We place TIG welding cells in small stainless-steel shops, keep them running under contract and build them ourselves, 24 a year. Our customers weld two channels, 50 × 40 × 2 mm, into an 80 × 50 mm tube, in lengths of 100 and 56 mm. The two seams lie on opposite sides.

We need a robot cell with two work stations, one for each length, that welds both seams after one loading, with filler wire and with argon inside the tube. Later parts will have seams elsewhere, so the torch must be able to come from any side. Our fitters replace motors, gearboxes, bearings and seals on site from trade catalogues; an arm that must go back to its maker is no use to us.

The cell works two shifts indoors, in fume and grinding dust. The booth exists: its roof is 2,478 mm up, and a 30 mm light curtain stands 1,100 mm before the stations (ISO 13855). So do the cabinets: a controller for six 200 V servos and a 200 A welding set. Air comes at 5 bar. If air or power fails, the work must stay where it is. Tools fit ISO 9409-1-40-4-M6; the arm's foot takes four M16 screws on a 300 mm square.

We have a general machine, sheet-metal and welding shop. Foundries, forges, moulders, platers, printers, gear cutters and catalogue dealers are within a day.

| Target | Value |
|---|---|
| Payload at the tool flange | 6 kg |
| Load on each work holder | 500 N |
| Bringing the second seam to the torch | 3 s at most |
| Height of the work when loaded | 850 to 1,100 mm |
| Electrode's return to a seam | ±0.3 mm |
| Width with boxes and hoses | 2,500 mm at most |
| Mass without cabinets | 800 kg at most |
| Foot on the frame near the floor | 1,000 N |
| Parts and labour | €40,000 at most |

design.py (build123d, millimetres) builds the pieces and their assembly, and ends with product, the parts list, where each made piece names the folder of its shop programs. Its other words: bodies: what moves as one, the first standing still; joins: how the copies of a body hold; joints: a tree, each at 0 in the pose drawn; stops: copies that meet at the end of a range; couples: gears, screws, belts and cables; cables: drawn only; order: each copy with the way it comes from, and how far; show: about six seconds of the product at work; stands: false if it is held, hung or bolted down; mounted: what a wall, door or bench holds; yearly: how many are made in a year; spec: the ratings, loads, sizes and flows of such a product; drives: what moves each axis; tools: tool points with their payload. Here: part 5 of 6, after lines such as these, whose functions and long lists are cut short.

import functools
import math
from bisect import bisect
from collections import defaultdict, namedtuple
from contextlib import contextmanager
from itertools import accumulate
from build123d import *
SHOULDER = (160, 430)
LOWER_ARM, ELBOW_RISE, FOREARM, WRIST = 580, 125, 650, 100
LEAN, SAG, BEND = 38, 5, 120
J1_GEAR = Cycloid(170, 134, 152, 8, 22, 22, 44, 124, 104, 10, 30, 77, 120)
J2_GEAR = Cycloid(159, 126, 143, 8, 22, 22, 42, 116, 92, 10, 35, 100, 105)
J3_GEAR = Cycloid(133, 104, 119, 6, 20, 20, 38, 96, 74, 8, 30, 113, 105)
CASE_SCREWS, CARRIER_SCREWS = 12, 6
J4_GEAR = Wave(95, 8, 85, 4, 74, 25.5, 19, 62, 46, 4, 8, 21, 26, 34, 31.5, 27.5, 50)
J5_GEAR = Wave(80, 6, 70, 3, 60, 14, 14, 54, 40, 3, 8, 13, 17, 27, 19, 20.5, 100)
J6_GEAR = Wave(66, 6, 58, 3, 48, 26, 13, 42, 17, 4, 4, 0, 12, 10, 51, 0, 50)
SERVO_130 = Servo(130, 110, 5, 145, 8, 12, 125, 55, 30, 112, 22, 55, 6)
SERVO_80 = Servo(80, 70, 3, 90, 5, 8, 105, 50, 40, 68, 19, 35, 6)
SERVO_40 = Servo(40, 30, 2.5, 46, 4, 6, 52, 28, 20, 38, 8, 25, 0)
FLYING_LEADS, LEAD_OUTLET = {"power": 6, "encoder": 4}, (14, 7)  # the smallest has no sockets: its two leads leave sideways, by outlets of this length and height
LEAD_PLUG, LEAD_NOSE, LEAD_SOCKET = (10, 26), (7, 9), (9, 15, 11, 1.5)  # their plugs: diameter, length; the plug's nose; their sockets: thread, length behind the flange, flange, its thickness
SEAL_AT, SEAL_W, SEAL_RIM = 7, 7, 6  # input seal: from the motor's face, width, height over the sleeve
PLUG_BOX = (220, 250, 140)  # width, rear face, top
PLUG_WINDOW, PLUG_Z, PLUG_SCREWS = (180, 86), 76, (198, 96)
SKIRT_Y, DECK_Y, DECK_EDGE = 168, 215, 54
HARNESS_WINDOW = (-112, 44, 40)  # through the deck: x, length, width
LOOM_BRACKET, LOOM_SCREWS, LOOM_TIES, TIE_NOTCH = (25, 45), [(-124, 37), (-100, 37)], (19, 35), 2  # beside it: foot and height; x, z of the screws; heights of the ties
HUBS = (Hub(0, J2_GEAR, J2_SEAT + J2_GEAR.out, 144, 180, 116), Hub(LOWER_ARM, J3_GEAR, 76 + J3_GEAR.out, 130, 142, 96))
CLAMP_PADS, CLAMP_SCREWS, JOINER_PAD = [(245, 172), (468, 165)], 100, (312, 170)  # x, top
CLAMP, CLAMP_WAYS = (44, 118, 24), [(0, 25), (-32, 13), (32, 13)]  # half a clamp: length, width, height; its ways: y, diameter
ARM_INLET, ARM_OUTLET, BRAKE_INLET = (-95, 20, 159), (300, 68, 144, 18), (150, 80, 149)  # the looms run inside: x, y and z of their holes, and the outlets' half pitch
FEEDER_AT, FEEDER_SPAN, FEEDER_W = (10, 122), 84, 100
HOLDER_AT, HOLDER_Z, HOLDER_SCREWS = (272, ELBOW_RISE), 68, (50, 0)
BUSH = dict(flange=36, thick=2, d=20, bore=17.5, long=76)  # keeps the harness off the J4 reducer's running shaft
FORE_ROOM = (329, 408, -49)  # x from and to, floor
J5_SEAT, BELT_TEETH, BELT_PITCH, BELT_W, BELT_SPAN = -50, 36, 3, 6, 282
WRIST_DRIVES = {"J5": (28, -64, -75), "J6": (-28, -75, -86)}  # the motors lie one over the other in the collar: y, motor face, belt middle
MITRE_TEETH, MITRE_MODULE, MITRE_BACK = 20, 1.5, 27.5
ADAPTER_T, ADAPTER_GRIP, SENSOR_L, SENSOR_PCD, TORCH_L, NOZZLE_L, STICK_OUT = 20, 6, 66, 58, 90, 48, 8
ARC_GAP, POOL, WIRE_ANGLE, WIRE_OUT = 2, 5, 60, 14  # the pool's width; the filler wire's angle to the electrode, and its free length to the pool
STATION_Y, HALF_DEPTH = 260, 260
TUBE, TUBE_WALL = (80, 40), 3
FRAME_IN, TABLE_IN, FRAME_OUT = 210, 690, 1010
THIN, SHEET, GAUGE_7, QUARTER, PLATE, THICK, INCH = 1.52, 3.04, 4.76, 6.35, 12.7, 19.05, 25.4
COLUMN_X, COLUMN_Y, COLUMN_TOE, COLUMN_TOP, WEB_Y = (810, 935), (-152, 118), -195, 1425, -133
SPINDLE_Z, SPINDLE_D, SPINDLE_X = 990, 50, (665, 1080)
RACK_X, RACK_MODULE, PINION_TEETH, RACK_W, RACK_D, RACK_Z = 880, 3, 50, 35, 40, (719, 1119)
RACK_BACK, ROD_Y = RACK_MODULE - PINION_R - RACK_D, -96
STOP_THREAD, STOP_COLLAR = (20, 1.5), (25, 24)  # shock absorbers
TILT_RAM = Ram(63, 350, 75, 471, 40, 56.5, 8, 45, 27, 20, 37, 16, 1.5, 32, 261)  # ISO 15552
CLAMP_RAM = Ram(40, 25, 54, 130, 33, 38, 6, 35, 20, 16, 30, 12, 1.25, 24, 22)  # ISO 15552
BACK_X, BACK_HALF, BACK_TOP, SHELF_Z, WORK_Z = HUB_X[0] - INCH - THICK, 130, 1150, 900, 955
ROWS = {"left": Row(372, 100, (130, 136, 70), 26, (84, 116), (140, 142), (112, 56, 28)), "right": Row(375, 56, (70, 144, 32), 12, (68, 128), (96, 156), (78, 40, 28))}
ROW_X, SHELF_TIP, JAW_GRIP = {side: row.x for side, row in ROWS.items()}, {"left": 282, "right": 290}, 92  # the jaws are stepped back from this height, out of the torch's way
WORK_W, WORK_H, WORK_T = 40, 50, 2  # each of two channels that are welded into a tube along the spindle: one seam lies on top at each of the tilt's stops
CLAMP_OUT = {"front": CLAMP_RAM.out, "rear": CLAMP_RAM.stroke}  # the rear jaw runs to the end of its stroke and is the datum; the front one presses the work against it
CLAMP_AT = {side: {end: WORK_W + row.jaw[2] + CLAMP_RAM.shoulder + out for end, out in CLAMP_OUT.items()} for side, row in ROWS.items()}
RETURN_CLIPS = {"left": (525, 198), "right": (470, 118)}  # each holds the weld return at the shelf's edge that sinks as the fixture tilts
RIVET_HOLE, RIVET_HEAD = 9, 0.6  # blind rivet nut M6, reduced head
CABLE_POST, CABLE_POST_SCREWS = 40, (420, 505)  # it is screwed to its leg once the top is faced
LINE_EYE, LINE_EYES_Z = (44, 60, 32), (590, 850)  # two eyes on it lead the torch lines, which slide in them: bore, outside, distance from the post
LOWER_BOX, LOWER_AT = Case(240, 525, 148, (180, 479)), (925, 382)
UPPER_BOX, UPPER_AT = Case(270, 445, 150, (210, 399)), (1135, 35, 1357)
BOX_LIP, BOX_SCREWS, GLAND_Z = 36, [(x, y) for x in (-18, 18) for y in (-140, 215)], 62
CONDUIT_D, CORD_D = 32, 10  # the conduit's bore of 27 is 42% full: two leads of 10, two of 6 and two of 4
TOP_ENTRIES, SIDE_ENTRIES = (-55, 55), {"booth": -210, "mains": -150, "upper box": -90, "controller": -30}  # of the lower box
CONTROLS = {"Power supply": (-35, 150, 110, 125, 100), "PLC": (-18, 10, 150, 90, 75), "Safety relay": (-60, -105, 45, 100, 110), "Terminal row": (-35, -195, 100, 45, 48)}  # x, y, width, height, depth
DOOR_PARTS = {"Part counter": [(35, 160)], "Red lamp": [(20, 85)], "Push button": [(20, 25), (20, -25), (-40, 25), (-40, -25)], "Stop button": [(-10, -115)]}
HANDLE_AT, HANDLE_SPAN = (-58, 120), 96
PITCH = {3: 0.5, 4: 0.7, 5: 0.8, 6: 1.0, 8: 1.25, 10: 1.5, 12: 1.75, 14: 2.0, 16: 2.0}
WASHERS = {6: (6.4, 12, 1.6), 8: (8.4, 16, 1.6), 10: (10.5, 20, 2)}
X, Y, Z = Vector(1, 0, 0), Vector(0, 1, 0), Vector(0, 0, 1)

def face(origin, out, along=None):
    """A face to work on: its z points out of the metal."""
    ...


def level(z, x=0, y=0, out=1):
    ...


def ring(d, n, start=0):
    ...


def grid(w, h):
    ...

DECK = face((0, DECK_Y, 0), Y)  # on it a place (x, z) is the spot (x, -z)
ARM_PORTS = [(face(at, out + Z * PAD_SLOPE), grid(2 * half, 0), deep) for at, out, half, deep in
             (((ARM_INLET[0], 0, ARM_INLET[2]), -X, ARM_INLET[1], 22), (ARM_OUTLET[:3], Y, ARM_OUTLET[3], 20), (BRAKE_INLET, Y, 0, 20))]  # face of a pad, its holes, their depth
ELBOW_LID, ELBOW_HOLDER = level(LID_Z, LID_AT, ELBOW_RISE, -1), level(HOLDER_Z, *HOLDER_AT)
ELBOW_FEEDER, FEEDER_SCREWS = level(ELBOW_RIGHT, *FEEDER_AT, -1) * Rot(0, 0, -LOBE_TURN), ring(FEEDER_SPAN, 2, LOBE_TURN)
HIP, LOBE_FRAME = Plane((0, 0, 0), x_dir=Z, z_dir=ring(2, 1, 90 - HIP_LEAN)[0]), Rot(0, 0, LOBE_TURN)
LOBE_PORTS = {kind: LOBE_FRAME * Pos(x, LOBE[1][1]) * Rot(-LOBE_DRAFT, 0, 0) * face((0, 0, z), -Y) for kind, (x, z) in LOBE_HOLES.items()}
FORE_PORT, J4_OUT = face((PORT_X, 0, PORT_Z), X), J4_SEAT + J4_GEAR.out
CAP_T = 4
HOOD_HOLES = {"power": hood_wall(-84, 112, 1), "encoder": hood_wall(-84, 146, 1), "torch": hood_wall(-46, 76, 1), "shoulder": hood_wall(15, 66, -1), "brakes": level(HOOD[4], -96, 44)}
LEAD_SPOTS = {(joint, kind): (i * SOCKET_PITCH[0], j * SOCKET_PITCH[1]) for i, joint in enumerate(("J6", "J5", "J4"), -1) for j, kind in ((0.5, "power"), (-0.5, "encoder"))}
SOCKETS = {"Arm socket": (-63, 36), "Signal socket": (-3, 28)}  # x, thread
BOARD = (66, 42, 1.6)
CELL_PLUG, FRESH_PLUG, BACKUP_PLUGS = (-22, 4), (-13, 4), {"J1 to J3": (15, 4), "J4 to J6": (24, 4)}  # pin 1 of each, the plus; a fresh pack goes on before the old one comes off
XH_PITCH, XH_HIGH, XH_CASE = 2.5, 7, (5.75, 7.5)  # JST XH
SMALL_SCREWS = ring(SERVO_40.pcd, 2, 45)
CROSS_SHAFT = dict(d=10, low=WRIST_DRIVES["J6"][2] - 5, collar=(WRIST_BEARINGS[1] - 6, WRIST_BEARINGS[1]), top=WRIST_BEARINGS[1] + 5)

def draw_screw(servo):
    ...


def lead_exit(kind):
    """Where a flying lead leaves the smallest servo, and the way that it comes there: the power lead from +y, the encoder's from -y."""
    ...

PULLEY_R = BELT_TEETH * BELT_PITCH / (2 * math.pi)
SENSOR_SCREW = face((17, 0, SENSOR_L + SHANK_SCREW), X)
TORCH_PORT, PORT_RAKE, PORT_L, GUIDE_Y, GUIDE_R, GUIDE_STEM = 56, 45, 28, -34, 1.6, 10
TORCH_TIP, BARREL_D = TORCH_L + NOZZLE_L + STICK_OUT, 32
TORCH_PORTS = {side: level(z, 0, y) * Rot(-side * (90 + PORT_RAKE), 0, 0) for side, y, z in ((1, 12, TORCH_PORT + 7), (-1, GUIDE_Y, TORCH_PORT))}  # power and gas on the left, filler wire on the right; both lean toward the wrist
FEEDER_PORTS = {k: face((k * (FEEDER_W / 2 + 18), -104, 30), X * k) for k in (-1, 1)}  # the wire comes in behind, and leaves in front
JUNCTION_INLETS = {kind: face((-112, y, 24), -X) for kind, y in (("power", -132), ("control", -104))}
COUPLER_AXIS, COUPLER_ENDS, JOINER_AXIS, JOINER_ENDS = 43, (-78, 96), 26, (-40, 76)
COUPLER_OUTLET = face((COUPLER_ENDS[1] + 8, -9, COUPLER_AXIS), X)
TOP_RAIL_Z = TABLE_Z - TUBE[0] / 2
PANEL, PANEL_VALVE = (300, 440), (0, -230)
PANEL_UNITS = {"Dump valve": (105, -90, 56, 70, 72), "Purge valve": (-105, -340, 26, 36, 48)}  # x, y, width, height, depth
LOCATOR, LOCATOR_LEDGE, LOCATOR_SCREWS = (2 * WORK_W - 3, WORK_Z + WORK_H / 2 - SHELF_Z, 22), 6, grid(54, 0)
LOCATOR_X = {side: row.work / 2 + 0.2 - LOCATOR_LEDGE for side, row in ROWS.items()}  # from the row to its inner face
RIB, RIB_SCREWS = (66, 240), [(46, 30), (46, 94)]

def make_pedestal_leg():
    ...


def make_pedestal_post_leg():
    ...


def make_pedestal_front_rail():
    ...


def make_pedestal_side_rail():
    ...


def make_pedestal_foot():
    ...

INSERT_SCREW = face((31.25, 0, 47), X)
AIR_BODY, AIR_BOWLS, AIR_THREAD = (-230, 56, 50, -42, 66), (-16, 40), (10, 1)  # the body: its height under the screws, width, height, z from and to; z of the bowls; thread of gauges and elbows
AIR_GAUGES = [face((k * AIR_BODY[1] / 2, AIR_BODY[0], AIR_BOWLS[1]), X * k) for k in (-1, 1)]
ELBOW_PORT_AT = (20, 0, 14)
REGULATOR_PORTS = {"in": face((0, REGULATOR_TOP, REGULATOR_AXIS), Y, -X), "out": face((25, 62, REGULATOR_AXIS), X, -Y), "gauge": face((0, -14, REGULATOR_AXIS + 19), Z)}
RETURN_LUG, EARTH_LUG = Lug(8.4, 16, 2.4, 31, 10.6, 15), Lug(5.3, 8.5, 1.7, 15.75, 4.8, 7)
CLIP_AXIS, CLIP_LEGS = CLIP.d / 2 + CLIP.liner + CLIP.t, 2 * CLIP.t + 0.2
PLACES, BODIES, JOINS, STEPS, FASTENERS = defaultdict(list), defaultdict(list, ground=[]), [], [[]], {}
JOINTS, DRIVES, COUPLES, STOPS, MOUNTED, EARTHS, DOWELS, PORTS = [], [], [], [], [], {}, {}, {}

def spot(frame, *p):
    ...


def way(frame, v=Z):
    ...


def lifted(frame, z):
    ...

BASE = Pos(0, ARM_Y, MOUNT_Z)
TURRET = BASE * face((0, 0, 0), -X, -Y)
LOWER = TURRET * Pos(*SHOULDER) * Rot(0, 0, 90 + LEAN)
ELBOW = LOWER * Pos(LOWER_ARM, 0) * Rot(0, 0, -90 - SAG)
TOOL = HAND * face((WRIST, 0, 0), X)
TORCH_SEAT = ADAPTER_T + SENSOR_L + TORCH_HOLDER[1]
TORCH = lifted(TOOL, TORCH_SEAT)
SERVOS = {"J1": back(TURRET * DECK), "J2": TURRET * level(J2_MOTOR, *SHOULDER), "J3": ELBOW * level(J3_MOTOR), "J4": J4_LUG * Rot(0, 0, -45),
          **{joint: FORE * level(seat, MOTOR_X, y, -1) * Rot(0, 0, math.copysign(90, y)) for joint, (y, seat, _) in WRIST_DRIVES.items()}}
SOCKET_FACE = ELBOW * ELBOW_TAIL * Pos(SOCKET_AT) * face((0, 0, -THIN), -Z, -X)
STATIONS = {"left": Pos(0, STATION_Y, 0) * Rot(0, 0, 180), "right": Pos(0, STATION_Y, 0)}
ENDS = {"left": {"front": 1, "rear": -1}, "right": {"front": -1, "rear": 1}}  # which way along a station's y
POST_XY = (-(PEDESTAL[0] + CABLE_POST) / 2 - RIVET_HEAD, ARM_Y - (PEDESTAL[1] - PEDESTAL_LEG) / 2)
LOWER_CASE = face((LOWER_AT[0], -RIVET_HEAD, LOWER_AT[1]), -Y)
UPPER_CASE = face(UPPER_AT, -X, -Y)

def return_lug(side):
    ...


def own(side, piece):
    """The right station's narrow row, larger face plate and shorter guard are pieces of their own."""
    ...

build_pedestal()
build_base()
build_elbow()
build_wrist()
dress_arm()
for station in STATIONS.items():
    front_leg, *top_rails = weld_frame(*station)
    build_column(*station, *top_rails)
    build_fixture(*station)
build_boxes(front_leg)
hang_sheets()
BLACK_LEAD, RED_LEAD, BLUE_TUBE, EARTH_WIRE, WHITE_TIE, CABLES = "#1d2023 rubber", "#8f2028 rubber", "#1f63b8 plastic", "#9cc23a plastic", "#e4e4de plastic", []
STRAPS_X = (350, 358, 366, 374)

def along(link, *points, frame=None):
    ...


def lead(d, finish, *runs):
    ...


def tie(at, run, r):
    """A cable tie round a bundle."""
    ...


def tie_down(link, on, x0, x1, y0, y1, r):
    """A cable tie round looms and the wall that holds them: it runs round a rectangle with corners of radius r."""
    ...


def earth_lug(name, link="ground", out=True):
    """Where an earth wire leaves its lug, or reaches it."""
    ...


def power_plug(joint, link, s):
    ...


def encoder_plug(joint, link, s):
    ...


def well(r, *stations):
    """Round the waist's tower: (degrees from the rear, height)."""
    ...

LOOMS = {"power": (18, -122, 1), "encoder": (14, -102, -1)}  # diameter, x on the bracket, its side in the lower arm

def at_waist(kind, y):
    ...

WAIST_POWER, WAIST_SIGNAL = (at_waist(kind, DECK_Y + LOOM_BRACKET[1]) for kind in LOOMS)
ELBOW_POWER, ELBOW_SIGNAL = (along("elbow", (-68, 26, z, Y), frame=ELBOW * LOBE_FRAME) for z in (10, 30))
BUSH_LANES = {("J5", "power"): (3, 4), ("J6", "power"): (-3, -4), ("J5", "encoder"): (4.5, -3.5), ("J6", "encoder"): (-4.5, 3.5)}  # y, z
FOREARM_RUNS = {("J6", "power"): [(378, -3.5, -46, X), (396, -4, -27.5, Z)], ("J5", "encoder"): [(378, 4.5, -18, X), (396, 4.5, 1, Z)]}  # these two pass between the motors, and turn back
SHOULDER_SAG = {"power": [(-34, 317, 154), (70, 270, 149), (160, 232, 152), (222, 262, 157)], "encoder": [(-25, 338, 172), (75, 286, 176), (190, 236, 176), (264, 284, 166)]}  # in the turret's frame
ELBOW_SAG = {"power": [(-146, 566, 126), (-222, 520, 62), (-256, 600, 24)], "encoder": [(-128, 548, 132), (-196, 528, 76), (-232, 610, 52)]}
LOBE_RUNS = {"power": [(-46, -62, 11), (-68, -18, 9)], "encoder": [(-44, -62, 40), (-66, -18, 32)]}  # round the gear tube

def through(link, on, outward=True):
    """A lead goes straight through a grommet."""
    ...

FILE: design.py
def lay_harness():
    """A rolling loop in the base's well takes up the waist's turn."""
    hood, plug_y = {name: through("turret", TURRET * DECK * on) for name, on in HOOD_HOLES.items()}, PLUG_BOX[1] + SHEET - 24
    power_x, signal_x = (-x for x, _ in SOCKETS.values())
    lead(18, BLACK_LEAD, along("ground", (power_x, plug_y, PLUG_Z, -Y), (64, 150, 62), (96, 84, 44), *well(129, (80, 35), (130, 34), (174, 44)), frame=BASE),
         along("turret", *well(129, (196, 100), (174, 156), (130, 162), (85, 148), (42, 136), (10, 153)), frame=BASE), at_waist("power", DECK_Y - 10), WAIST_POWER)
    lead(14, RED_LEAD, along("ground", (signal_x, plug_y, PLUG_Z, -Y), (12, 150, 84), (60, 90, 86), *well(104, (85, 55), (135, 33), (182, 44)), frame=BASE),
         along("turret", *well(104, (210, 100), (182, 156), (135, 166), (90, 162), (48, 148), (10, 160)), frame=BASE), at_waist("encoder", DECK_Y - 10), WAIST_SIGNAL)
    x, long, wide = HARNESS_WINDOW
    for z in LOOM_TIES:
        tie_down("turret", lifted(TURRET * DECK, z) * Pos(x, -wide / 2), 1 - long / 2, long / 2 - 1, -SHEET - 1, LOOMS["power"][0] + 1, 2)
    # The looms pass under the shoulder into the lower arm's foot, and run up inside it; a sag behind the elbow takes up J3's range. The thin line feeds the brakes, and joins them in the arm
    inlet, outlet, brakes = (LOWER * on for on, *_ in ARM_PORTS)
    for (kind, (d, _, k)), finish, start, end in zip(LOOMS.items(), (BLACK_LEAD, RED_LEAD), (WAIST_POWER, WAIST_SIGNAL), (ELBOW_POWER, ELBOW_SIGNAL)):
        y, z = k * ARM_INLET[1], ARM_INLET[2]
        lead(d, finish, start, hood[kind], along("turret", *SHOULDER_SAG[kind]), through("lower arm", inlet * Pos(y, 0), False),
             along("lower arm", (60, y, z, X), (180, -10 + 0.8 * y, 149), (ARM_OUTLET[0] - k * ARM_OUTLET[3] - 66, -6 + 0.6 * y, 146, X)), through("lower arm", outlet * Pos(-k * ARM_OUTLET[3], 0)),
             along("lower arm", *ELBOW_SAG[kind], frame=TURRET), through("elbow", ELBOW * LOBE_PORTS[kind], False), along("elbow", *LOBE_RUNS[kind], frame=ELBOW * LOBE_FRAME), end)
    lead(8, BLACK_LEAD, WAIST_POWER, along("turret", (-106, 340, -30)), hood["brakes"], along("turret", (-100, 560, -34), (-125, 662, 10), (-160, 640, 80), (-128, 525, 128), (-62, 478, 147)),
         through("lower arm", brakes, False), along("lower arm", (180, 6, 149, X)))
    for x in STRAPS_X:  # they hold the joiner and the lines beside it to the arm
        half = [(x, 34, 205), (x, 60, 168), (x, 66.5, 134), (x, 57, 119.5), (x, 30, 118.5)]
        lead(4, BLACK_LEAD, along("lower arm", (x, 0, 221, Y), *half, *[(x, -y, z) for _, y, z in half[::-1]], (x, 0, 221, Y)))
    # Waist and shoulder motors
    lead(8, BLACK_LEAD, WAIST_POWER, along("turret", (-108, 315, -12), (-80, 342, -6)), power_plug("J1", "turret", SERVO_80))
    lead(6, RED_LEAD, WAIST_SIGNAL, along("turret", (-84, 345, 12)), encoder_plug("J1", "turret", SERVO_80))
    lead(10, BLACK_LEAD, WAIST_POWER, along("turret", (-112, 300, -18), (-74, 300, -55), (-22, 280, -62), (15, 277, -102, -Z), (60, 300, -152), (118, 335, -150, X)))
    lead(6, RED_LEAD, WAIST_SIGNAL, along("turret", (-92, 312, -12), (-58, 318, -54), (-10, 297, -66), (15, 286, -102, -Z), (36, 330, -175), (48, 400, -188)), encoder_plug("J2", "turret", SERVO_130))
    # The elbow's motor
    lead(8, BLACK_LEAD, ELBOW_POWER, along("elbow", (-28, 84, -14), (-38, 62, -66), (-46, 12, -106), (-46, 0, -142, -Z)))
    lead(6, RED_LEAD, ELBOW_SIGNAL, along("elbow", (-16, 88, 6), (-20, 80, -56), (-42, 44, -105), (-46, 30, -145), (-42, 6, -177, -Y)))
    # J4 to J6: a branch to each socket, and the motor's own lead from its plug, with slack to draw the cover back
    for (joint, kind), at in LEAD_SPOTS.items():
        d, finish, loom = FLYING_LEADS[kind], *((BLACK_LEAD, ELBOW_POWER) if kind == "power" else (RED_LEAD, ELBOW_SIGNAL))
        seat, up = SOCKET_FACE * Pos(at), at[1]
        lead(d, finish, loom, along("elbow", (-40, 86, 12), (-66, 103 + up / 3, 4 - at[0] / 4)), along("elbow", (0, -6.6 * d, 0, -Z), (0, -6.6 * d, -LEAD_SOCKET[1], -Z), (0, -3.3 * d, -LEAD_SOCKET[1] - 3.3 * d, Y), (0, 0, -LEAD_SOCKET[1], Z), frame=seat))
        plug = along("elbow", (0, 0, LEAD_SOCKET[3] + LEAD_PLUG[1], Z), frame=seat)
        if joint == "J4":
            bow = [(-5, 160 + up, -62), (55, 108 + up, -82), *([(152, 127, -74, X)] if kind == "power" else [(138, 93, -41, X)])]
            lead(d, finish, plug, along("elbow", *bow), along("elbow", lead_exit(kind), frame=SERVOS[joint]))
        else:
            y, z = BUSH_LANES[joint, kind]
            lead(d, finish, plug, along("elbow", (5, 162 + up, 12 + 2 * z), (95, 86 + up, 12 + 2 * z), (200, ELBOW_RISE + y, z, X), (J4_OUT - BUSH["long"], ELBOW_RISE + y, z, X)),
                 along("forearm", (FORE_ROOM[0], y, z, X), *FOREARM_RUNS.get((joint, kind), [])), along("forearm", lead_exit(kind), frame=SERVOS[joint]))
    # Encoder battery: both poles to the board, and from each of its two outputs to the signal socket
    pin = lambda at, k, heading: along("ground", (at[0], at[1] - k * XH_PITCH, BOARD[2] + XH_HIGH, heading), frame=PLACES["Battery board"][0])
    for k, finish in enumerate((RED_LEAD, BLACK_LEAD)):
        lead(2, finish, along("ground", (-19, 228, 101 + 3 * k, X), (-8, 212, 94), (-20, 216, 68 - 3 * k), frame=BASE), pin(CELL_PLUG, k, -Z))
        for n, at in enumerate(BACKUP_PLUGS.values()):
            lead(2, finish, pin(at, k, Z), along("ground", (-52 - 5 * n, 207 - 3 * n, 62 + 3 * k), (-15, 207 - 3 * n, 68 + 3 * k), (signal_x - 6 + 3 * n, plug_y, PLUG_Z - 3 + 3 * k, Y), frame=BASE))
    # Protective earth: from the power socket to its plate, the base and the pedestal, and from the power harness to the lower arm
    lead(3, EARTH_WIRE, along("ground", (power_x - 8, plug_y, PLUG_Z - 10, -Y), (35, 205, 52), (2, 222, 45), (0, 238, 45), frame=BASE), earth_lug("plate inside", out=False))
    lead(3, EARTH_WIRE, earth_lug("plate outside"), along("ground", (-30, 268, 122), (-72, 266, 146), frame=BASE), earth_lug("base", out=False))
    lead(3, EARTH_WIRE, earth_lug("base to pedestal"), along("ground", (100, 264, 142), (130, 270, 100), (143, 256, 25), frame=BASE), earth_lug("pedestal", out=False))
    lead(3, EARTH_WIRE, earth_lug("lower arm", "lower arm"), along("lower arm", (130, -20, 184), (112, 50, 182), (120, 98, 164), (146, 96, 152)), through("lower arm", brakes * Pos(-6, 0), False), along("lower arm", (180, 6, 149, X)))


# Each line to the torch hangs in a free bow, so that the wrist can straighten, roll and twist. Length against the widest span of its ends: power 990 to 610, filler wire 1165 to 810, crash sensor 780 to 490
POWER_BOW = [(490, -85, 70), (690, -175, 58), (785, -75, 52), (735, 35, 46)]
LINER_BOW = [(290, 92, -132), (450, 200, -70), (340, 295, -20), (235, 195, -40), (400, 90, -112)]
SENSOR_BOW = [(490, -50, 80), (680, -135, 66), (745, -60, 58), (680, 25, 62)]
ELBOW_BOW = [(-28, 188, 210), (-92, 228, 186), (-122, 205, 116), (-78, 144, 76), (16, 98, 88), (94, 24, 95)]  # long enough for J3's whole range


def lay_torch_lines():
    """From the welding set behind the arm, over the floor, through the post's eyes and up the lower arm's outer side. Their slack for the waist's turn lies on the floor."""
    clamp = lambda k, y: along("lower arm", *[(CLAMP_PADS[k][0] + u * CLAMP[0] / 2, y, CLAMP_PADS[k][1] + CLAMP[2], X) for u in (-1, 1)])
    eye = lambda k, x: along("ground", (POST_XY[0] + x, POST_XY[1] - CABLE_POST / 2 - LINE_EYE[2], LINE_EYES_Z[k] + QUARTER / 2, Z))
    joiner = [along("lower arm", (JOINER_PAD[0] + x, 0, JOINER_PAD[1] + JOINER_AXIS, X)) for x in JOINER_ENDS]
    coupler, junction, feeder = LOWER * level(HUBS[1].rim + CAP_T, LOWER_ARM), ELBOW * ELBOW_HOLDER, ELBOW * ELBOW_FEEDER
    main, wire, control = (y for y, _ in CLAMP_WAYS)
    lead(24, BLACK_LEAD, along("ground", (-230, 1900, 13), (-520, 1780, 13), (-625, 1490, 13), (-470, 1310, 13), (-340, 1170, 90), (-252, 1065, 340)), eye(0, 7), eye(1, 7), along("lower arm", (40, -22, 222)), clamp(0, main), joiner[0])
    lead(24, BLACK_LEAD, joiner[1], clamp(1, main), along("lower arm", (COUPLER_ENDS[0], 0, COUPLER_AXIS, X), frame=coupler))
    lead(14, BLACK_LEAD, along("lower arm", (0, 0, 0, Z), frame=coupler * COUPLER_OUTLET), along("elbow", *ELBOW_BOW), along("elbow", (0, 0, 0, -Z), frame=junction * JUNCTION_INLETS["power"]))
    lead(22, BLACK_LEAD, along("elbow", (HOLDER_AT[0] + 37, 128, 90, X)), along("forearm", *POWER_BOW), along("flange", (0, 0, PORT_L, -Z), frame=TORCH * TORCH_PORTS[1]))
    lead(12, BLACK_LEAD, along("ground", (-260, 1960, 7), (-620, 1800, 32), (-560, 1500, 36), (-420, 1370, 40), (-300, 1130, 300)), eye(0, -12), along("ground", (-280, 1050, 740), (-280, 1070, 900)), along("lower arm", (70, -44, 262)),
         clamp(0, wire), clamp(1, wire), along("lower arm", (570, -66, 212), (660, -52, 204)), along("elbow", (26, 140, 150), (0, 216, 84), (-80, 264, -20), (-120, 262, -140)), along("elbow", (0, 0, 0, -Z), frame=feeder * FEEDER_PORTS[-1]))
    lead(12, BLACK_LEAD, along("elbow", (0, 0, 0, Z), frame=feeder * FEEDER_PORTS[1]), along("forearm", *LINER_BOW), along("flange", (0, 0, PORT_L, -Z), frame=TORCH * TORCH_PORTS[-1]))
    lead(12, RED_LEAD, WAIST_SIGNAL, along("turret", (-80, 297, 27)), through("turret", TURRET * DECK * HOOD_HOLES["torch"]), along("turret", (0, 292, 134), (100, 305, 142), (185, 338, 192)), along("lower arm", (60, 36, 200)),
         clamp(0, control), clamp(1, control), along("lower arm", (570, 60, 186), (690, 45, 172)), along("elbow", (60, 125, 150), (105, 50, 108)), along("elbow", (0, 0, 0, -Z), frame=junction * JUNCTION_INLETS["control"]))
    lead(4, BLACK_LEAD, along("elbow", (HOLDER_AT[0] + 37, 150, 92, X)), along("forearm", *SENSOR_BOW), along("flange", (0, 24, ADAPTER_T + 14, -Y), frame=TOOL))
    lead(6, BLACK_LEAD, along("elbow", (HOLDER_AT[0] - 20, 168, 90, Y), (225, 214, 30), (160, 218, -80)), along("elbow", (FEEDER_W / 2, -132, -6, -X), frame=feeder))


VALVE_Z, GLAND_Y = TOP_RAIL_Z + PANEL_VALVE[1], -GLAND_Z - RIVET_HEAD
valve_port = lambda k: (772, -31, VALVE_Z + 32 * k, Y)  # k: 1 the tilt's valve, 0 and -1 the clamps'
valve_plug = lambda k: (777, 58, VALVE_Z + 32 * k, -Y)
AIR_IN, AIR_OUT = ((FRAME_OUT - TUBE[1] - z, 0, TOP_RAIL_Z + AIR_BODY[0]) for z in AIR_BODY[3:])
CONDUIT_LEFT, CONDUIT_RIGHT, BOX_TOP = along("ground", (-800, 330, 400)), along("ground", (850, 400, 70)), along("ground", (856, -55, 790))
CONDUITS, BUNDLE_ENDS = {"left": CONDUIT_LEFT, "right": CONDUIT_RIGHT}, {"left": along("ground", (-790, 300, 250)), "right": BOX_TOP}
PURGE_RUNS = {"left": [(770, -150, 330), (790, -100, 270)], "right": [(770, -175, 400), (795, -240, 520), (795, -305, 640), (826, -312, 720)]}


def shelf_tee(side):
    """Where a fixture's tubes and leads meet, under its shelf."""
    return along(f"{side} fixture", (ROW_X[side] + 118, 0, SHELF_Z - 30), frame=STATIONS[side])


def lay_station_lines():
    ports = [COLUMN_TOP + z for z in (TILT_RAM.length - TILT_RAM.cap / 2, TILT_RAM.cap / 2)]
    port_y = ROD_Y - TILT_RAM.side / 2 - 16
    falls = {"left": [(700, -262, 1345), (655, -275, 1120), (650, -275, 850), (660, -200, 620)], "right": [(786, -232, 1400), (776, -260, 1170), (812, -272, 990), (826, -282, 830), (790, -282, 640)]}
    reeds = {"left": [(RACK_X - 36, ROD_Y - 12, COLUMN_TOP + 70, -X), (800, -150, 1470), (790, -215, 1330), (880, -205, 1050), (930, -218, 850), (975, -120, 792)],
             "right": [(RACK_X + 36, ROD_Y, COLUMN_TOP + 70, X), (950, -85, 1440), (948, -112, 1100), (948, -116, 840), (965, -85, 795)]}
    for side, s in STATIONS.items():
        for k, z in enumerate(ports):
            start = [(RACK_X - 2, port_y - 34, z - 45), (RACK_X - 35, -212, z - 270)] if k == 0 else [(RACK_X - 22, port_y - 45, z + 4)]
            lead(10, BLUE_TUBE, along("ground", (RACK_X, port_y, z, -Y), *start, *[(x + 11 * k, y, h) for x, y, h in falls[side]], (775, -175, 560 - 14 * k), (775, -90, VALVE_Z + 34 - 12 * k), valve_port(1 - 0.3 * k), frame=s))
        # Air goes from the filter regulator through the dump valve to the valve block; the dump valve's coils hang on the safety relay
        conduit, (dump_y, dump_z), (purge_y, purge_z) = CONDUITS[side], *((y, TOP_RAIL_Z + z) for y, z, *_ in PANEL_UNITS.values())
        lead(10, BLUE_TUBE, along("ground", (*AIR_OUT, -X), (862, 45, 480), (842, 150, 545), (800, 192, 592), (755, dump_y + 28, dump_z, -Y), frame=s))
        lead(10, BLUE_TUBE, along("ground", (755, dump_y - 28, dump_z, -Y), (756, 10, 575), (752, 0, VALVE_Z + 48, -Z), frame=s))
        lead(6, BLACK_LEAD, conduit, along("ground", (840, 150, 430), (850, 135, 570), (807, dump_y, dump_z, -X), frame=s))
        # Argon for the root comes by the conduit to the purge valve, and goes on in the fixture's bundle
        lead(6, BLACK_LEAD, conduit, along("ground", (830, -20, 300), (770, purge_y + 55, purge_z - 10), (748, purge_y + 13, purge_z, -Y), frame=s))
        lead(4, BLACK_LEAD, conduit, along("ground", (840, -40, 320), (783, purge_y, purge_z, -X), frame=s))
        lead(6, BLACK_LEAD, along("ground", (748, purge_y - 13, purge_z, -Y), *PURGE_RUNS[side], frame=s), BUNDLE_ENDS[side])
        # The tilt cylinder's reed switches go to the valve block's terminals
        lead(8, BLACK_LEAD, along("ground", *reeds[side], (995, 20, 785), (1036, 60, 735), (1025, 90, 620), (930, 108, 605), (830, 110, 540), (785, 95, VALVE_Z + 36), valve_plug(1), frame=s))
        link, row, rear, edge = f"{side} fixture", ROW_X[side], ENDS[side]["rear"], {"left": 228, "right": 185}[side]  # the lines go round the shelf's edge
        for end, k in ENDS[side].items():
            for n, y in enumerate((CLAMP_RAM.cap / 2, CLAMP_RAM.length - CLAMP_RAM.cap / 2)):
                at = k * (CLAMP_AT[side][end] + y)
                lead(6, BLACK_LEAD, along(link, (row, at, WORK_Z + CLAMP_RAM.side / 2 + 16, Z), (row + 32, at, WORK_Z + 66), (row + 70, k * (edge + 22 * n), WORK_Z), (row + 92, k * (edge + 12 * n), SHELF_Z - 12), (row + 112, k * (edge - 70), SHELF_Z - 30 - 7 * n), frame=s), shelf_tee(side))
            at = k * (CLAMP_AT[side][end] + CLAMP_RAM.length / 2)  # its two reed switches
            lead(4, BLACK_LEAD, along(link, (row + CLAMP_RAM.side / 2 - 2, at, WORK_Z, X), (row + 62, k * (edge + 8), WORK_Z - 18), (row + 82, k * edge, SHELF_Z - 16), (row + 104, k * (edge - 70), SHELF_Z - 24), frame=s), shelf_tee(side))
        lead(6, BLACK_LEAD, along(link, (row + LOCATOR_X[side] + LOCATOR[2] + 20, 0, WORK_Z, X), (row + 112, rear * 35, 940), (row + 108, rear * (edge - 50), 922), (row + 112, rear * (edge + 2), 895), (row + 118, rear * (edge - 53), SHELF_Z - 32), frame=s), shelf_tee(side))
        sensor = row + ROWS[side].sensor[0] / 2, rear * (CLAMP_AT[side]["rear"] - 6), SHELF_Z + ROWS[side].rear[1] + 14, X
        lead(5, BLACK_LEAD, along(link, sensor, (row + 92, rear * 90, 1020), (row + 102, -rear * 90, 930), (row + 106, -rear * (edge + 4), 905), (row + 116, -rear * (edge - 48), SHELF_Z - 28), frame=s), shelf_tee(side))
    # Each fixture's bundle holds its clamps' tubes and its sensors' leads
    left, right = STATIONS.values()
    lead(16, BLACK_LEAD, shelf_tee("left"), along("left fixture", (-503, 180, 866, -Y), (-508, 55, 840)),
         along("ground", (-528, 55, 720), (-496, 80, 492), (-406, 125, 259), (-335, 180, 130), (-300, 300, 40), (-430, 410, 14), (-700, 380, 40), (-790, 300, 250), (-750, 260, VALVE_Z - 48, Z)))
    lead(18, BLACK_LEAD, shelf_tee("right"), along("right fixture", (520, 90, 860)), along("ground", (580, 30, 930), (635, 15, 1040), (732, -5, 1090), (805, -25, 1066), (855, -42, 960)), BOX_TOP,
         along("ground", (870, GLAND_Y, 668, -Z), (870, GLAND_Y, 646, -Z), (868, -93, 610), (866, -124, 560, -Z), (866, -124, 480, -Z), (866, -82, 430)))
    lead(12, BLACK_LEAD, shelf_tee("right"), along("ground", (540, 130, 845), (600, 50, 930), (650, 40, 960), (685, 40, 860), (740, 10, 800), (820, -30, 815)), BOX_TOP)
    for k in (0, -1):  # twin tubes
        lead(8, BLUE_TUBE, BOX_TOP, along("ground", (815, -45 + 9 * k, 720), (784, -42 + 9 * k, 640)), along("ground", (784, -235, 545 + 12 * k), (776, -110, VALVE_Z + 32 * k + 4), valve_port(k), frame=right))
    # The valves on the left column work that station's front clamp, through the regulator on the fixture
    for d, finish, k, start, end in ((10, BLUE_TUBE, 0, valve_port(-1), (750, -125, 1182, Z)), (6, BLACK_LEAD, 1, valve_port(0), (725, -125, 1182, Z))):
        lead(d, finish, along("ground", (*start[:3], -Y), (775, -110, VALVE_Z - 10 + 20 * k), (765, -190, 520 + 12 * k), (682 + 9 * k, -200, 610), (672 + 9 * k, -275, 850), (690 + 9 * k, -260, 1050), (end[0] - 10, -175, 1105), (end[0], -127, 1150), end, frame=left))
    x, y = BACK_X - RIB_SCREWS[0][0], BACK_HALF + 25
    lead(8, BLUE_TUBE, along("ground", (705, -125, 1182, -Z), (716, -124, 1000), (726, -60, 866), (722, 60, 866), (712, 150, 950), frame=left), along("left fixture", (680, y + 5, 1018), frame=left), along("left fixture", (*ELBOW_PORT_AT, -X), frame=PORTS["in"]))
    lead(8, BLUE_TUBE, along("left fixture", (*ELBOW_PORT_AT, X), frame=PORTS["out"]), along("left fixture", (x - 38, y, 885), (535, 105, 860), frame=left), shelf_tee("left"))
    # The weld return leaves each rear jaw's lug, so no current passes the spindle's bearings. It leaves the fixture by a clip at the edge that sinks, so the tilt swings it under the shelf
    # From the clip to the splice the left one is 1135 long; it needs 1060 level, 710 at 90 degrees and 970 turned over. The right one has its slack on the floor
    def weld_return(side, *bow):
        x, y = RETURN_CLIPS[side]
        lug = *(return_lug(side) + (RETURN_LUG.end, 0, 9)), X
        return along(f"{side} fixture", lug, *bow, *[(x, y + u, SHELF_Z + CLIP_AXIS, Y) for u in (-10, 14)], frame=STATIONS[side])

    splice = along("ground", (-505, 660, 150))
    lead(14, BLACK_LEAD, weld_return("left", (490, -62, 1036), (527, 60, 955)), along("ground", (-515, -20, 840, -Z), (-497, 25, 690), (-497, 125, 500), (-510, 290, 315), (-508, 515, 222)), splice,
         along("ground", (-395, 900, 90), (-400, 1270, 12), (-500, 1420, 54), (-630, 1480, 50), (-737, 1590, 9), (-624, 1860, 8), (-300, 2000, 8)))
    lead(14, BLACK_LEAD, weld_return("right", (470, 52, 1035), (540, 10, 985), (540, -58, 940), (482, -50, 918), (470, 40, 912)), along("ground", (495, 455, 880), (560, 500, 810), (665, 540, 690), (735, 556, 520), (742, 575, 300), (715, 590, 80), (590, 590, 8), (215, 588, 8), (-225, 588, 8), (-430, 592, 14), (-495, 615, 85)), splice)
    # The conduit takes air, argon and signals to the left station; on the right they leave it, all but the leads, with which it goes on into the lower box
    lead(CONDUIT_D, BLACK_LEAD, along("ground", (-800, 330, 400, -Z), (-850, 375, 220), (-845, 450, 100), (-760, 548, 66), (-587, 560, 22), (-225, 560, 17), (215, 560, 17), (520, 560, 22), (747, 545, 75)), CONDUIT_RIGHT,
         along("ground", (765, 215, 72), (715, 70, 85), (775, -35, 80), (900, -50, 75, X), (1030, -50, 80), (1125, -25, 200), (1158, -45, 396), (1166, GLAND_Y, 650, Z), (1073, GLAND_Y, 755, -X), (980, GLAND_Y, 668, -Z), (980, GLAND_Y, 635, -Z)))
    lead(10, BLACK_LEAD, CONDUIT_LEFT, along("ground", (820, -10, 385), (815, 80, 385), (785, 100, VALVE_Z - 38), valve_plug(-1), frame=left))
    lead(10, BLACK_LEAD, CONDUIT_RIGHT, along("ground", (825, 135, 220), (795, 110, 390), valve_plug(-1), frame=right))
    lead(10, BLUE_TUBE, along("ground", (*AIR_IN, X), (1068, -60, 470), (1085, -200, 470), (1122, -262, 444), (1180, -280, 440, X), frame=right))  # from the shop's air
    lead(10, BLUE_TUBE, along("ground", (*AIR_IN, X), (1062, 15, 410), (1010, 45, 290), (895, 90, 215), frame=right), CONDUIT_RIGHT)
    lead(10, BLUE_TUBE, CONDUIT_LEFT, along("ground", (870, -72, 310), (985, -48, 300), (1056, -10, 400), (*AIR_IN, -X), frame=left))
    # The root's argon lies beside the weld return, as far as the conduit
    lead(6, BLACK_LEAD, along("ground", (-300, 1985, 4), (-610, 1850, 22), (-722, 1590, 5), (-625, 1492, 60), (-495, 1434, 62), (-386, 1270, 6), (-381, 900, 84), (-492, 660, 142), (-520, 585, 60), (-560, 560, 22)))
    ties = {10.5: [((635, 15, 1040), (6, -1, 6)), ((760, -13, 1088), (9, -2, -1)), ((805, -25, 1066), (7, -2, -7)), ((858, -51, 850), (-1, -1, -10)), ((864, -60, 729), (2, -1, -10))],
            14: [((-738, 513, 1398), (6, 2, -7))], 17.5: [((1073, GLAND_Y, 755), X)]}
    for r, at, run in ((r, *place) for r, places in ties.items() for place in places):
        tie(at, run, r)


def lay_box_wiring():
    x, y, w, *_ = CONTROLS["Safety relay"]  # the booth's doors, light curtain and start button; the controller's stop channels and signals
    for k, name in enumerate(("booth", "controller")):
        at, wall = SIDE_ENTRIES[name], LOWER_BOX.w / 2
        lead(CORD_D, BLACK_LEAD, along("ground", (x + w / 2, y + 30 * k - 30, GLAND_Z + 20, X), (wall - 20, at, GLAND_Z, X), (wall + 24, at, GLAND_Z, X), frame=LOWER_CASE),
             along("ground", (1112, -18, LOWER_AT[1] + at - 22, Vector(0, 2, -1)), (1050 + 12 * k, 160 + 15 * k, 40), (872 + 14 * k, 430, 6), (735 + 14 * k, 600 + 10 * k, 6)))
    lead(CORD_D, BLACK_LEAD, along("ground", (940, -30, 190, X), (975, -52, 218), (1020, GLAND_Y, 232, X), (1069, GLAND_Y, 232, X), (1095, -20, 200), (1040, 150, 60), (900, 420, 8), (760, 600, 6)))  # mains
    lead(16, BLACK_LEAD, along("ground", (1080, 60, 1260, -Z), (1103, 105, 1150, -Z), (1103, 105, 1110, -Z), (1085, 90, 990), (1075, 60, 880), (1107, 20, 686), (1130, -25, 420), (1112, -55, 315), (1069, GLAND_Y, 292, -X), (1000, GLAND_Y, 292, -X), (888, -60, 280, -X)))
    for x, y in (p for spots in DOOR_PARTS.values() for p in spots):
        for k in (-4, 4):
            lead(2.5, RED_LEAD if k > 0 else BLUE_TUBE, along("ground", (1080, 60, 1260, Z)), along("ground", (x + k, y - 25, 70), (x + k, y, UPPER_BOX.depth + THIN - 40, Z), frame=UPPER_CASE))
    units = list(CONTROLS.values())
    for z, finish in ((28, RED_LEAD), (38, BLUE_TUBE)):  # mains from the terminal row up to the supply; 24 V from there down, unit by unit
        for (x0, y0, w0, h0, _), (x1, y1, w1, h1, _) in zip(units, units[1:]):
            x = x0 if w0 < w1 else x1
            lead(2.5, finish, along("ground", (x, y0 - h0 / 2, z, -Y), (x, y1 + h1 / 2, z, -Y), frame=LOWER_CASE))
        (x0, y0, w0, *_), (x1, y1, w1, *_) = units[-1], units[0]
        lead(2.5, finish, along("ground", (x0 + w0 / 2, y0, z, X), (85, y0 + 45, z, Y), (85, y1 - 45, z, Y), (x1 + w1 / 2, y1, z, -X), frame=LOWER_CASE))
    conduit = along("ground", (TOP_ENTRIES[1], LOWER_BOX.h / 2 - 10, GLAND_Z, -Y), frame=LOWER_CASE)  # its leads: the dump valves' to the safety relay, the others to the PLC
    x, y, w, *_ = CONTROLS["Safety relay"]
    lead(12, BLACK_LEAD, conduit, along("ground", (75, 100, 95), (60, -50, 95), (x + w / 2, y + 20, 70, -X), frame=LOWER_CASE))
    x, y, w, *_ = CONTROLS["PLC"]
    lead(18, BLACK_LEAD, conduit, along("ground", (x + w / 2 - 12, y + 45, GLAND_Z, -Y), frame=LOWER_CASE))
    x, y, _, _, deep = CONTROLS["Terminal row"]
    for on, k, bow in zip((EARTHS["box"], EARTHS["cover"]), (-30, 30), ([(-75, -200, 85)], [(0, -200, 80), (70, -215, 90), (70, -200, 130)])):  # the cover's earth wire is long enough to lift it aside
        lead(3, EARTH_WIRE, along("ground", (x + k, y, deep + THIN + GAUGE_7, Z), *bow, frame=LOWER_CASE), along("ground", (EARTH_LUG.end + 18, 0, 5), (EARTH_LUG.end, 0, EARTH_LUG.tube / 2, -X), frame=on))


lay_harness()
lay_torch_lines()
lay_station_lines()
lay_box_wiring()


# ======== The cell at work
PUSH, LIFT = 10, 120  # the torch leans back from its travel; it comes down to a seam and leaves it by so much
TOP_SEAM, LOWER_SEAM, READY = WORK_Z + WORK_H / 2, 2 * SPINDLE_Z - WORK_Z + WORK_H / 2, (8, -30, -15, 0, -150, 0)  # the lower seam's height once it is turned up


def aim(x, z):
    """The six angles that hold the electrode over a point of a seam, with the filler wire ahead of it on +x."""
    torch = Rot(0, 90 - PUSH, 0) * Rot(180, 0, 0)
    axis, top, left = (Vector(way(torch, v)) for v in (X, Y, Z))
    wrist = Vector(x, STATION_Y, z) - axis * (WRIST + TORCH_SEAT + TORCH_TIP + ARC_GAP) - BASE.position
    u, v, fore = math.hypot(wrist.X, wrist.Y) - SHOULDER[0], wrist.Z - SHOULDER[1], math.hypot(FOREARM, ELBOW_RISE)
    waist = math.atan2(wrist.X, -wrist.Y)
    lower = math.atan2(v, u) + math.acos((u * u + v * v + LOWER_ARM ** 2 - fore ** 2) / (2 * LOWER_ARM * math.hypot(u, v)))
    upper = math.atan2(v - LOWER_ARM * math.sin(lower), u - LOWER_ARM * math.cos(lower)) - math.atan2(ELBOW_RISE, FOREARM)
    fx, fy, fz = (Vector(way(Rot(0, 0, math.degrees(waist)) * TURRET * Rot(0, 0, math.degrees(upper)), v)) for v in (X, Y, Z))
    angles = waist, lower, upper - lower, math.atan2(-axis.dot(fz), -axis.dot(fy)), -math.acos(axis.dot(fx)), math.atan2(-left.dot(fx), top.dot(fx))
    return [round(math.degrees(a) - drawn, 2) for a, drawn in zip(angles, (0, 90 + LEAN, -90 - SAG, 0, BEND, 0))]


def pose(angles, seconds, others, **words):
    return {"move": dict(zip(("J1", "J2", "J3", "J4", "J5", "J6"), angles)) | others, "seconds": seconds, **words}


def weld(side, z, *meanwhile):
    """Over the seam, down to it, along it, and up; the arc starts and ends, its current ramped, where the pool's edge meets the tube's end. meanwhile: what the other station does in the last four of these moves."""
    x = spot(STATIONS[side], ROW_X[side], 0, 0)[0]
    moves = (-0.5, LIFT, 0.4), (-0.5, 0, 0.2), (0, 0, 0.25), (0.5, 0, 0.25), (0.5, LIFT, 0.2)
    return [pose(aim(x + k * (ROWS[side].work - POOL), z + up), seconds, others, **({"steady": True} if k >= 0 and not up else {})) for (k, up, seconds), others in zip(moves, ({}, *meanwhile))]


def turning(side, start, end):
    return [{f"{side} tilt": start + (end - start) * share} for share in (0.15, 0.5, 0.85, 1)]

def clamping(end, opened=False):
    return {f"{side} {end} clamp": CLAMP_OUT[end] * opened for side in STATIONS}


SHOW = [  # both stations are loaded while the arm stands parked. The loader steps out, and the jaws shut; then the arm welds at one station while the other turns over
    *({"move": move, "seconds": 0.2} for move in (clamping("rear", True) | clamping("front", True), clamping("rear"), clamping("front"))),
    pose(READY, 0.6, {}),
    *weld("right", TOP_SEAM, {}, {}, {}, {}),
    *weld("left", TOP_SEAM, *turning("right", 0, 180)),
    *weld("right", LOWER_SEAM, *turning("left", 0, 180)),
    *weld("left", LOWER_SEAM, *turning("right", 180, 0)),
    pose(READY, 0.4, {}),
    pose((0,) * 6, 0.8, {"left tilt": 0}),
]


GREY, GREEN, DARK_GREEN, WHITE, BLACK = "#cfd1d6 paint", "#44ad22 paint", "#14332f paint", "#dadada paint", "#1c1e22 paint"
STEEL, STAINLESS, C45, ALU, A356, IRON = "mild steel S235", "stainless steel 304", "steel C45", "aluminium 6061-T6", "aluminium A356", "cast iron"
MADE = [
    (IRON, GREY, ["Base", "Turret"]),
    (A356, GREY, ["Lower arm", "Elbow housing", "Forearm", "Belt cover", "Wrist body", "Waist hood", "Elbow cover"]),
    (ALU, GREY, ["Shoulder cap", "Arm cap", "Elbow cap", "Wrist cap"]),
    (ALU, "aluminium", ["J4 lug", "Guide clamp"]),
    ("foam", "black rubber", ["Cover gasket"]),
    (ALU, "#34373d paint", ["Cable clamp"]),
    ("acetal (POM)", "black plastic", ["Torch insulator", "Cable bush"]),
    ("phenolic laminate", "#3a2a20 plastic", ["Torch holder"]),
    (STEEL, GREY, ["Connector plate", "Cable guide", "J4 lid", "J4 cover", "Valve panel"]),
    (STEEL, "#33363b paint", ["Hatch", "Face plate", "Right face plate"]),
    (STEEL, "zinc steel", ["Motor plate", "Socket plate", "Harness bracket", "Mounting plate", "Waist stop", "Stop arm", "Rib pad"]),
    (STEEL, "blackened steel", ["Gear spacer", "Spindle sleeve"]),
    (STEEL, "#c9c07a paint", ["Hub block", "Right hub block"]),
    (ALU, "nickel", ["Jaw"]),  # zinc would crack the stainless work
    (STEEL, "nickel", ["Right jaw"]),
    ("copper", "nickel", ["Locator"]),
    (C45, "blackened steel", ["J4 gear", "J4 pinion", "Cross shaft", "Tool flange", "Rack", "Tilt pinion"]),
    (C45, "bright steel", ["Spindle"]),
    (C45, "#c9c07a paint", ["Hub"]),
    ("phosphor bronze", "bronze", ["Rack slipper"]),
    ("FR4", "green plastic", ["Battery board"]),
    (STEEL, GREEN, ["Long leg", "Short leg", "Table post", "Low rail", "End rail", "Top rail", "Cross rail", "Foot plate", "Column foot", "Column cheek", "Column web", "Column head", "Stop bracket", "Stop lug", "Rack guard", "Guard strip", "Guard lid", "Valve plate",
                    "Right rack guard", "Right guard lid", "Back plate", "Left shelf", "Right shelf", "Gusset", "Front rib", "Rear rib"]),
    (STEEL, "#a9a6a4 paint", ["Front upright", "Rear upright", "Right front upright", "Right rear upright"]),
    (STEEL, "#77794e paint", ["Table plate"]),
    (STEEL, DARK_GREEN, ["Pedestal leg", "Pedestal post leg", "Pedestal front rail", "Pedestal side rail", "Cable post", "Line eye"]),
    (STEEL, "#55554f paint", ["Pedestal foot", "Pedestal top"]),
    ("steel DC01", WHITE, ["Lower box", "Lower cover", "Upper box", "Upper door"]),
    (STEEL, BLACK, ["Box post", "Post foot", "Post head", "Post brace"]),
    (STAINLESS, "stainless steel", ["Long rail", "Short rail", "Rail hanger"]),
    ("acrylic", "#3f73cf plastic", ["Blue frame"]),
    ("PET", "#dcdcee plastic", ["Frame sheet", "Large sleeve", "Small sleeve"]),
]


def threads(on, spots, d, depth, pitch=None, male=False):
    return [{"male": male, "d": d, "pitch": pitch or PITCH[d], "from": spot(on, x, y, 0), "to": spot(on, x, y, -depth)} for x, y in spots]


def unit(name, finish, grams, material="steel", tapped=(), **words):
    return {"bought": name, "finish": finish, "material": material, "grams": grams, **({"threads": list(tapped)} if tapped else {}), **words}


def bought_units():
    centre, units = [(0, 0)], {}
    for joint, g, torque, grams in (("J1", J1_GEAR, 490, 8200), ("J2", J2_GEAR, 412, 6300), ("J3", J3_GEAR, 245, 3800)):
        name = f"cycloidal reducer {g.flange} with angular contact bearings, {g.ratio} to 1, {torque} N m"
        units[f"{joint} reducer case"] = unit(name, "blackened steel", round(0.45 * grams))
        units[f"{joint} reducer carrier"] = unit(name, "bright steel", round(0.5 * grams), tapped=threads(level(g.out), ring(g.out_pcd, CARRIER_SCREWS), g.out_screw, 2 * g.out_screw + 2))
        units[f"{joint} input gear"] = unit(name, "bright steel", round(0.05 * grams))
        units[f"Input seal {g.sleeve}"] = unit(f"shaft seal {g.sleeve} x {g.sleeve + 2 * SEAL_RIM} x {SEAL_W} NBR", "black rubber", 10, "rubber NBR")
    for joint, g, kind, torque, grams in (("J4", J4_GEAR, "hollow size 20", 25, 1380), ("J5", J5_GEAR, "flat hollow size 17", 16, 660), ("J6", J6_GEAR, "high-torque cup size 14 with input shaft", 7, 540)):
        name = f"strain wave reducer, {kind}, crossed roller output, {g.ratio} to 1, {torque} N m"
        units[f"{joint} reducer housing"] = unit(name, "grey steel", round(0.71 * grams))
        units[f"{joint} reducer output"] = unit(name, "bright steel", round(0.23 * grams), tapped=threads(level(g.out), ring(g.out_pcd, g.out_n), g.out_screw, 2 * g.out_screw + 1))
        units[f"{joint} reducer input"] = unit(name, "bright steel", round(0.06 * grams), tapped=threads(level(-g.in_end, out=-1), ring(g.in_pcd, 3), 3, 4.7) if g.in_pcd else ())
    for s, rating, grams, colour in ((SERVO_130, "1000 W, 4.8 N m", 7600, "#c9cacd paint"), (SERVO_80, "750 W, 2.4 N m", 3400, BLACK), (SERVO_40, "100 W, 0.32 N m, 6000 rpm", 700, BLACK)):
        name = f"AC servo motor, {s.frame} frame, 200 V {rating}, with oil seal, 24 V brake and absolute encoder" + ", flying leads" * (s is SERVO_40)
        units[f"Servo {s.frame} stator"] = unit(name, colour, round(0.55 * grams), "aluminium", () if s.key else threads(level(0), SMALL_SCREWS, s.screw, s.flange))
        units[f"Servo {s.frame} rotor"] = unit(name, "bright steel", round(0.22 * grams), tapped=threads(level(s.shaft_l), centre, draw_screw(s), 18) if s.key else ())
        units[f"Servo {s.frame} brake"] = unit(name, colour, round(0.19 * grams))
        units[f"Servo {s.frame} encoder"] = unit(name, "#6b6c70 plastic" if s.frame > 100 else "#23272e plastic", round(0.04 * grams), "PBT-GF30")
    for piece, bore in (("Motor pulley", SERVO_40.shaft), ("J6 pulley", CROSS_SHAFT["d"])):
        units[piece] = unit(f"timing pulley HTD 3M, {BELT_TEETH} teeth, 6 mm belt, bore {bore}", "aluminium", 22, "aluminium", threads(face((PULLEY_R - 1.5, 0, 0), X), centre, 4, PULLEY_R - 1.5 - bore / 2))
    for joint in WRIST_DRIVES:
        units[f"{joint} belt"] = unit(f"timing belt HTD 3M, 6 wide, endless, {2 * BELT_SPAN + BELT_TEETH * BELT_PITCH} long", "black rubber", 8, "rubber", flexible=True)
    for piece, c, grams in (("Tilt cylinder", TILT_RAM, 3700), ("Clamp cylinder", CLAMP_RAM, 900)):
        name = f"ISO 15552 air cylinder {c.bore} x {c.stroke}, cushioned, with throttles and reed switches"
        units[piece] = unit(name, "anodised aluminium", round(0.68 * grams), "aluminium", threads(level(0), grid(c.bolts, c.bolts), c.screw, 16))
        units[f"{piece} rod"] = unit(name, "chrome", round(0.32 * grams), tapped=threads(level(c.shoulder + c.thread_l), centre, c.thread, c.thread_l, c.pitch, True))
    for piece, (name, grams) in zip(CONTROLS, (("power supply 230 V to 24 V 5 A", 600), ("PLC 24 V, 32 inputs, 24 outputs", 600), ("configurable safety relay 24 V, 20 safe inputs, 4 two-channel outputs with off-delay", 250), ("terminal row, 20 ways, with two-pole 2 A circuit breaker, 24 V fuses and earth terminals", 220))):
        units[piece] = unit(name, "grey plastic", grams, "PC V0")
    for piece, name, finish in (("Part counter", "pulse counter for a 22 mm hole, 24 V", "#b9b2a0 plastic"), ("Red lamp", "pilot lamp 22 mm, 24 V, red", "#ff3020 plastic"), ("Push button", "push button 22 mm, 24 V", "#b9b2a0 plastic"), ("Stop button", "emergency stop 22 mm, two channels", "#c0281e plastic")):
        units[piece] = unit(name, finish, 45, "PC V0", threads(level(0), centre, 22, 14, 1.5, True))
    for piece, d in (("Button nut", 22), ("Gland nut", 25), ("Conduit nut", 40), ("Socket nut", 36), ("Signal nut", 28)):
        units[piece] = unit(f"panel nut M{d} x 1.5", "black plastic", 5, "PA6", threads(level(5), centre, d, 5, 1.5))
    torch, air, spindle = "air-cooled machine TIG torch, 200 A, sheathed", "filter regulator with hand shut-off and fine filter, G3/8, 10 bar", "flanged bearing unit, square, shaft 50, bolts 111 apart"
    pair, clip = "push-pull connector, panel socket M9 and plug 10, 7 poles, 250 V 4 A, earth first, each pair with a key of its own", "P-clip 14 mm, band 12 wide, rubber-lined steel, M5"
    ports, stem = lambda faces: [t for on in faces for t in threads(on, centre, AIR_THREAD[0], 8, AIR_THREAD[1])], threads(level(0), centre, AIR_THREAD[0], 7, AIR_THREAD[1], True)
    return units | {
        "J5 pulley": unit(f"timing pulley HTD 3M, {BELT_TEETH} teeth, 6 mm belt, flange mount", "aluminium", 24, "aluminium"),
        "Mitre gear": unit("hardened mitre gear, module 1.5, 20 teeth, bore 10", "blackened steel", 48, tapped=threads(face((12, 0, MITRE_BACK - 4.5), X), centre, 4, 7)),
        "Wrist bearing outer ring": {"bought": "BEARING 6800"}, "Wrist bearing inner ring": {"bought": "BEARING 6800"},
        "Crash sensor": unit("torch crash sensor with bellows, 24 V", "#2c2e33 paint", 450, "aluminium", threads(SENSOR_SCREW, centre, 6, 7)),
        "Torch body": unit(torch, "#62656b plastic", 420, "copper", threads(level(TORCH_L + 12), centre, 14, 12, 1, True)),
        "Torch nozzle": unit("alumina gas nozzle, size 7", "#3a3a3e plastic", 18, "ceramic", threads(level(12), centre, 14, 12, 1)),
        "Wire guide": unit("cold wire guide 3.2, bent 60 degrees, on an insulated stem of 10", "#55585e plastic", 40, "copper"),
        "Electrode": unit("lanthanated tungsten electrode 2.4", "grey steel", 9, "tungsten"),
        **{own(side, "Work tube"): unit(f"stainless channel 50 x 40 x 2, {row.work} long, one half of the work", "stainless steel", round(1.93 * row.work), "stainless steel 304", prop=True) for side, row in ROWS.items()},
        "Wire feeder": unit("cold wire feeder, four rolls, 24 V 40 W", "#1d2027 plastic", 3200, "PA6-GF30"),
        "Torch junction": unit("torch junction with 24 V gas valve, and a filter and isolating relay for the crash sensor", "#c9cacd plastic", 760, "PA6-GF30"),
        "Cable coupler": unit("welding cable coupler, 200 A, with boot", "#9c2323 plastic", 420, "PA6"),
        "Cable joiner": unit("welding cable plug and socket 35-50 with gas union, 200 A", "#4a505c plastic", 300, "PA6"),
        "Bumper": unit("buffer pad 56 x 24 x 14", "#d22a26 plastic", 20, "PA6"), "Post cap": unit("ribbed end cap for a tube of 40 x 40 x 3", "#c9cacd rubber", 12, "TPE"),
        "Grommet": unit("split push-in rubber grommet for a 25 hole, bore 19", "black rubber", 3, "rubber NBR"),
        **{f"Washer M{d}": {"bought": f"ISO7089 M{d}"} for d in WASHERS}, "Dowel": {"bought": "ISO2338 6x12"}, "Gear shim": unit("shim ring 10 x 12.5 x 0.5", "bright steel", 0.2),
        "Rivet nut": unit("blind rivet nut M6, reduced head, sheet 0.5-3, steel", "zinc steel", 3.4, tapped=threads(level(-4.7), centre, 6, 6.5), set=True),
        "Return lug": unit("bare ring terminal 35 mm2, M8", "tin", 11, "copper"), "Earth lug": unit("bare ring terminal 4 mm2, M5", "tin", 1.5, "copper"),
        "Earth stud": {"bought": "STUD M5x10", "finish": WHITE}, "Earth nut": {"bought": "ISO4032 M5"},
        **{piece: unit(f"hardened dowel pin {d} m6 x {long}, steel, ISO 8734", "bright steel", round(0.0061 * d * d * long, 1)) for piece, (d, long) in DOWELS.items()},
        "Diamond pin": unit("hardened diamond locating pin 10 x 30, shank m6, lands d8", "bright steel", 15),
        **{f"Diamond pin {d}x24": unit(f"hardened diamond locating pin {d} x 24, shank m6, lands d8", "bright steel", grams) for d, grams in ((8, 8), (10, 12))},
        "Return clip band": unit(clip, "zinc steel", 6.3, "zinc steel"), "Return clip liner": unit(clip, "black rubber", 1.5, "rubber", flexible=True),
        "Insert M4": {"bought": "INSERT M4x8"},
        "J4 seal": unit("shaft seal 20 x 30 x 5 NBR", "black rubber", 4, "rubber NBR"), "Wrist seal": unit("shaft seal 10 x 14 x 3 NBR", "black rubber", 0.5, "rubber NBR"),
        "J4 gasket": unit("flat gasket 58 x 66 x 2 NBR", "black rubber", 2, "rubber NBR"),
        "Waist buffer": unit("polyurethane buffer pad 25 x 16 x 4, self-adhesive", "#d9b62c rubber", 2, "TPU"),
        "Lead socket": unit(pair, "chrome", 6, "brass", threads(level(0), centre, LEAD_SOCKET[0], 8, 0.5, True)), "Lead plug": unit(pair, "chrome", 10, "brass"),
        "Lead nut": unit("panel nut M9 x 0.5", "nickel", 0.6, "brass", threads(level(2), centre, LEAD_SOCKET[0], 2, 0.5)),
        "Dump valve": unit("two-channel safety exhaust valve 3/2, G3/8, 24 V, monitored, with soft start; it vents without current", "#2a2f2c plastic", 700, "aluminium"),
        "Purge valve": unit("argon solenoid valve 2/2 with flow throttle, 24 V, shut without current", "#2a2f2c plastic", 140, "brass"),
        "Purge fitting": unit("push-in argon connector M6 for a 6 tube", "nickel", 11, "brass", threads(level(0), centre, 6, 5, male=True)),
        "Port plug": unit("oval blanking plug for a hole of 84 x 58", "black rubber", 26, "rubber NBR"),
        "Arm socket": unit("circular panel socket M36, 24 poles, 250 V 23 A, earth first, key N", "zinc steel", 150, "zinc", threads(level(0), centre, 36, 14, 1.5, True)),
        "Signal socket": unit("circular panel socket M28, 37 poles, 60 V 3 A, key W", "zinc steel", 90, "zinc", threads(level(0), centre, 28, 14, 1.5, True)),
        "Battery pack": unit("lithium battery pack 3.6 V, two AA cells, with plug", "#20a0a8 plastic", 50, "ABS"),
        "Board plug": unit("board connector JST XH, two poles, pitch 2.5", "#e4e4de plastic", 0.3, "PA6"),
        "Pack diode": unit("Schottky diode 30 V, low leakage, SMA case", "black plastic", 0.1, "PBT-GF30"),
        "Board spacer": unit("hexagon spacer M3 x 10, tapped through", "brass", 2, "brass", threads(level(10), centre, 3, 10)),
        "Spindle bearing housing": unit(spindle, "#2f6a2a paint", 2100, "cast iron"), "Spindle bearing insert": unit(spindle, "bright steel", 350, tapped=threads(INSERT_SCREW, centre, 8, 6)),
        "Key 14x9x50": unit("parallel key DIN 6885 A 14 x 9 x 50", "bright steel", 46), "Key 14x9x70": unit("parallel key DIN 6885 A 14 x 9 x 70", "bright steel", 66),
        "Spindle shim": unit("shim ring 50 x 62 x 1.9, steel, DIN 988, from a set of 0.1 to 2", "bright steel", 15.6),
        "Stop bolt": unit("shock absorber M20 x 1.5 with side-load sleeve (to 12 degrees), stroke 12, 40 J", "blackened steel", 210, tapped=threads(level(0), centre, STOP_THREAD[0], 69, STOP_THREAD[1], True)),
        "Stop nut": {"bought": "ISO4035 M20x1.5"}, "Rod nut": {"bought": "ISO4035 M16x1.5"}, "Clinch nut": {"bought": "CLINCH M5"},
        "Valve block": unit("manifold of three 5/3 exhaust-centre solenoid valves, spring centred, with double pilot checks, one pressure reducer and sensor terminals, 24 V", "#2a2f2c plastic", 900, "aluminium"),
        "Filter regulator": unit(air, "#a3a598 paint", 1200, "aluminium", ports(AIR_GAUGES)),
        "Clamp regulator": unit("pressure regulator with check valve, for any position, ports M10 x 1", "#1673c4 plastic", 350, "PA6", ports(REGULATOR_PORTS.values())),
        "Pressure gauge": unit("pressure gauge 36, 0 to 10 bar, back stem M10 x 1", "#c4c8cc paint", 45, "brass", stem), "Air elbow": unit("push-in swivel elbow M10 x 1 for an 8 tube", "nickel", 22, "brass", stem),
        "Part sensor": unit("photoelectric part sensor with weld shield, 24 V", "#77767a paint", 320, "zinc"), "Right part sensor": unit("small photoelectric part sensor with weld shield, 24 V", "#77767a paint", 140, "zinc"),
        "Handle": unit("bow handle 96, M5", "#b9b2a0 plastic", 40, "PA6", threads(level(0, out=-1), grid(0, HANDLE_SPAN), 5, 12)),
        "Gland": unit("conduit gland M25", "black plastic", 20, "PA6", threads(level(0), centre, 25, 10, 1.5, True)),
        "Cord gland": unit("cord gland M25 with pull relief, for a cord of 8 to 12", "black plastic", 20, "PA6", threads(level(0), centre, 25, 10, 1.5, True)),
        "Conduit gland": unit("conduit gland M40, for a conduit of 32", "black plastic", 45, "PA6", threads(level(0), centre, 40, 10, 1.5, True)),
        "Long rail ring": unit("binder ring 26", "chrome", 1), "Short rail ring": unit("binder ring 34", "chrome", 2),
    }


def copies(piece, shape):
    return [place * shape for place in PLACES[piece]]


if __name__ == "__main__":
    assembly = Compound(children=[
        *copies("Pedestal leg", make_pedestal_leg()),  # Pedestal leg
        *copies("Pedestal post leg", make_pedestal_post_leg()),  # Pedestal post leg
        *copies("Pedestal front rail", make_pedestal_front_rail()),  # Pedestal front rail
        *copies("Pedestal side rail", make_pedestal_side_rail()),  # Pedestal side rail
        *copies("Pedestal foot", make_pedestal_foot()),  # Pedestal foot
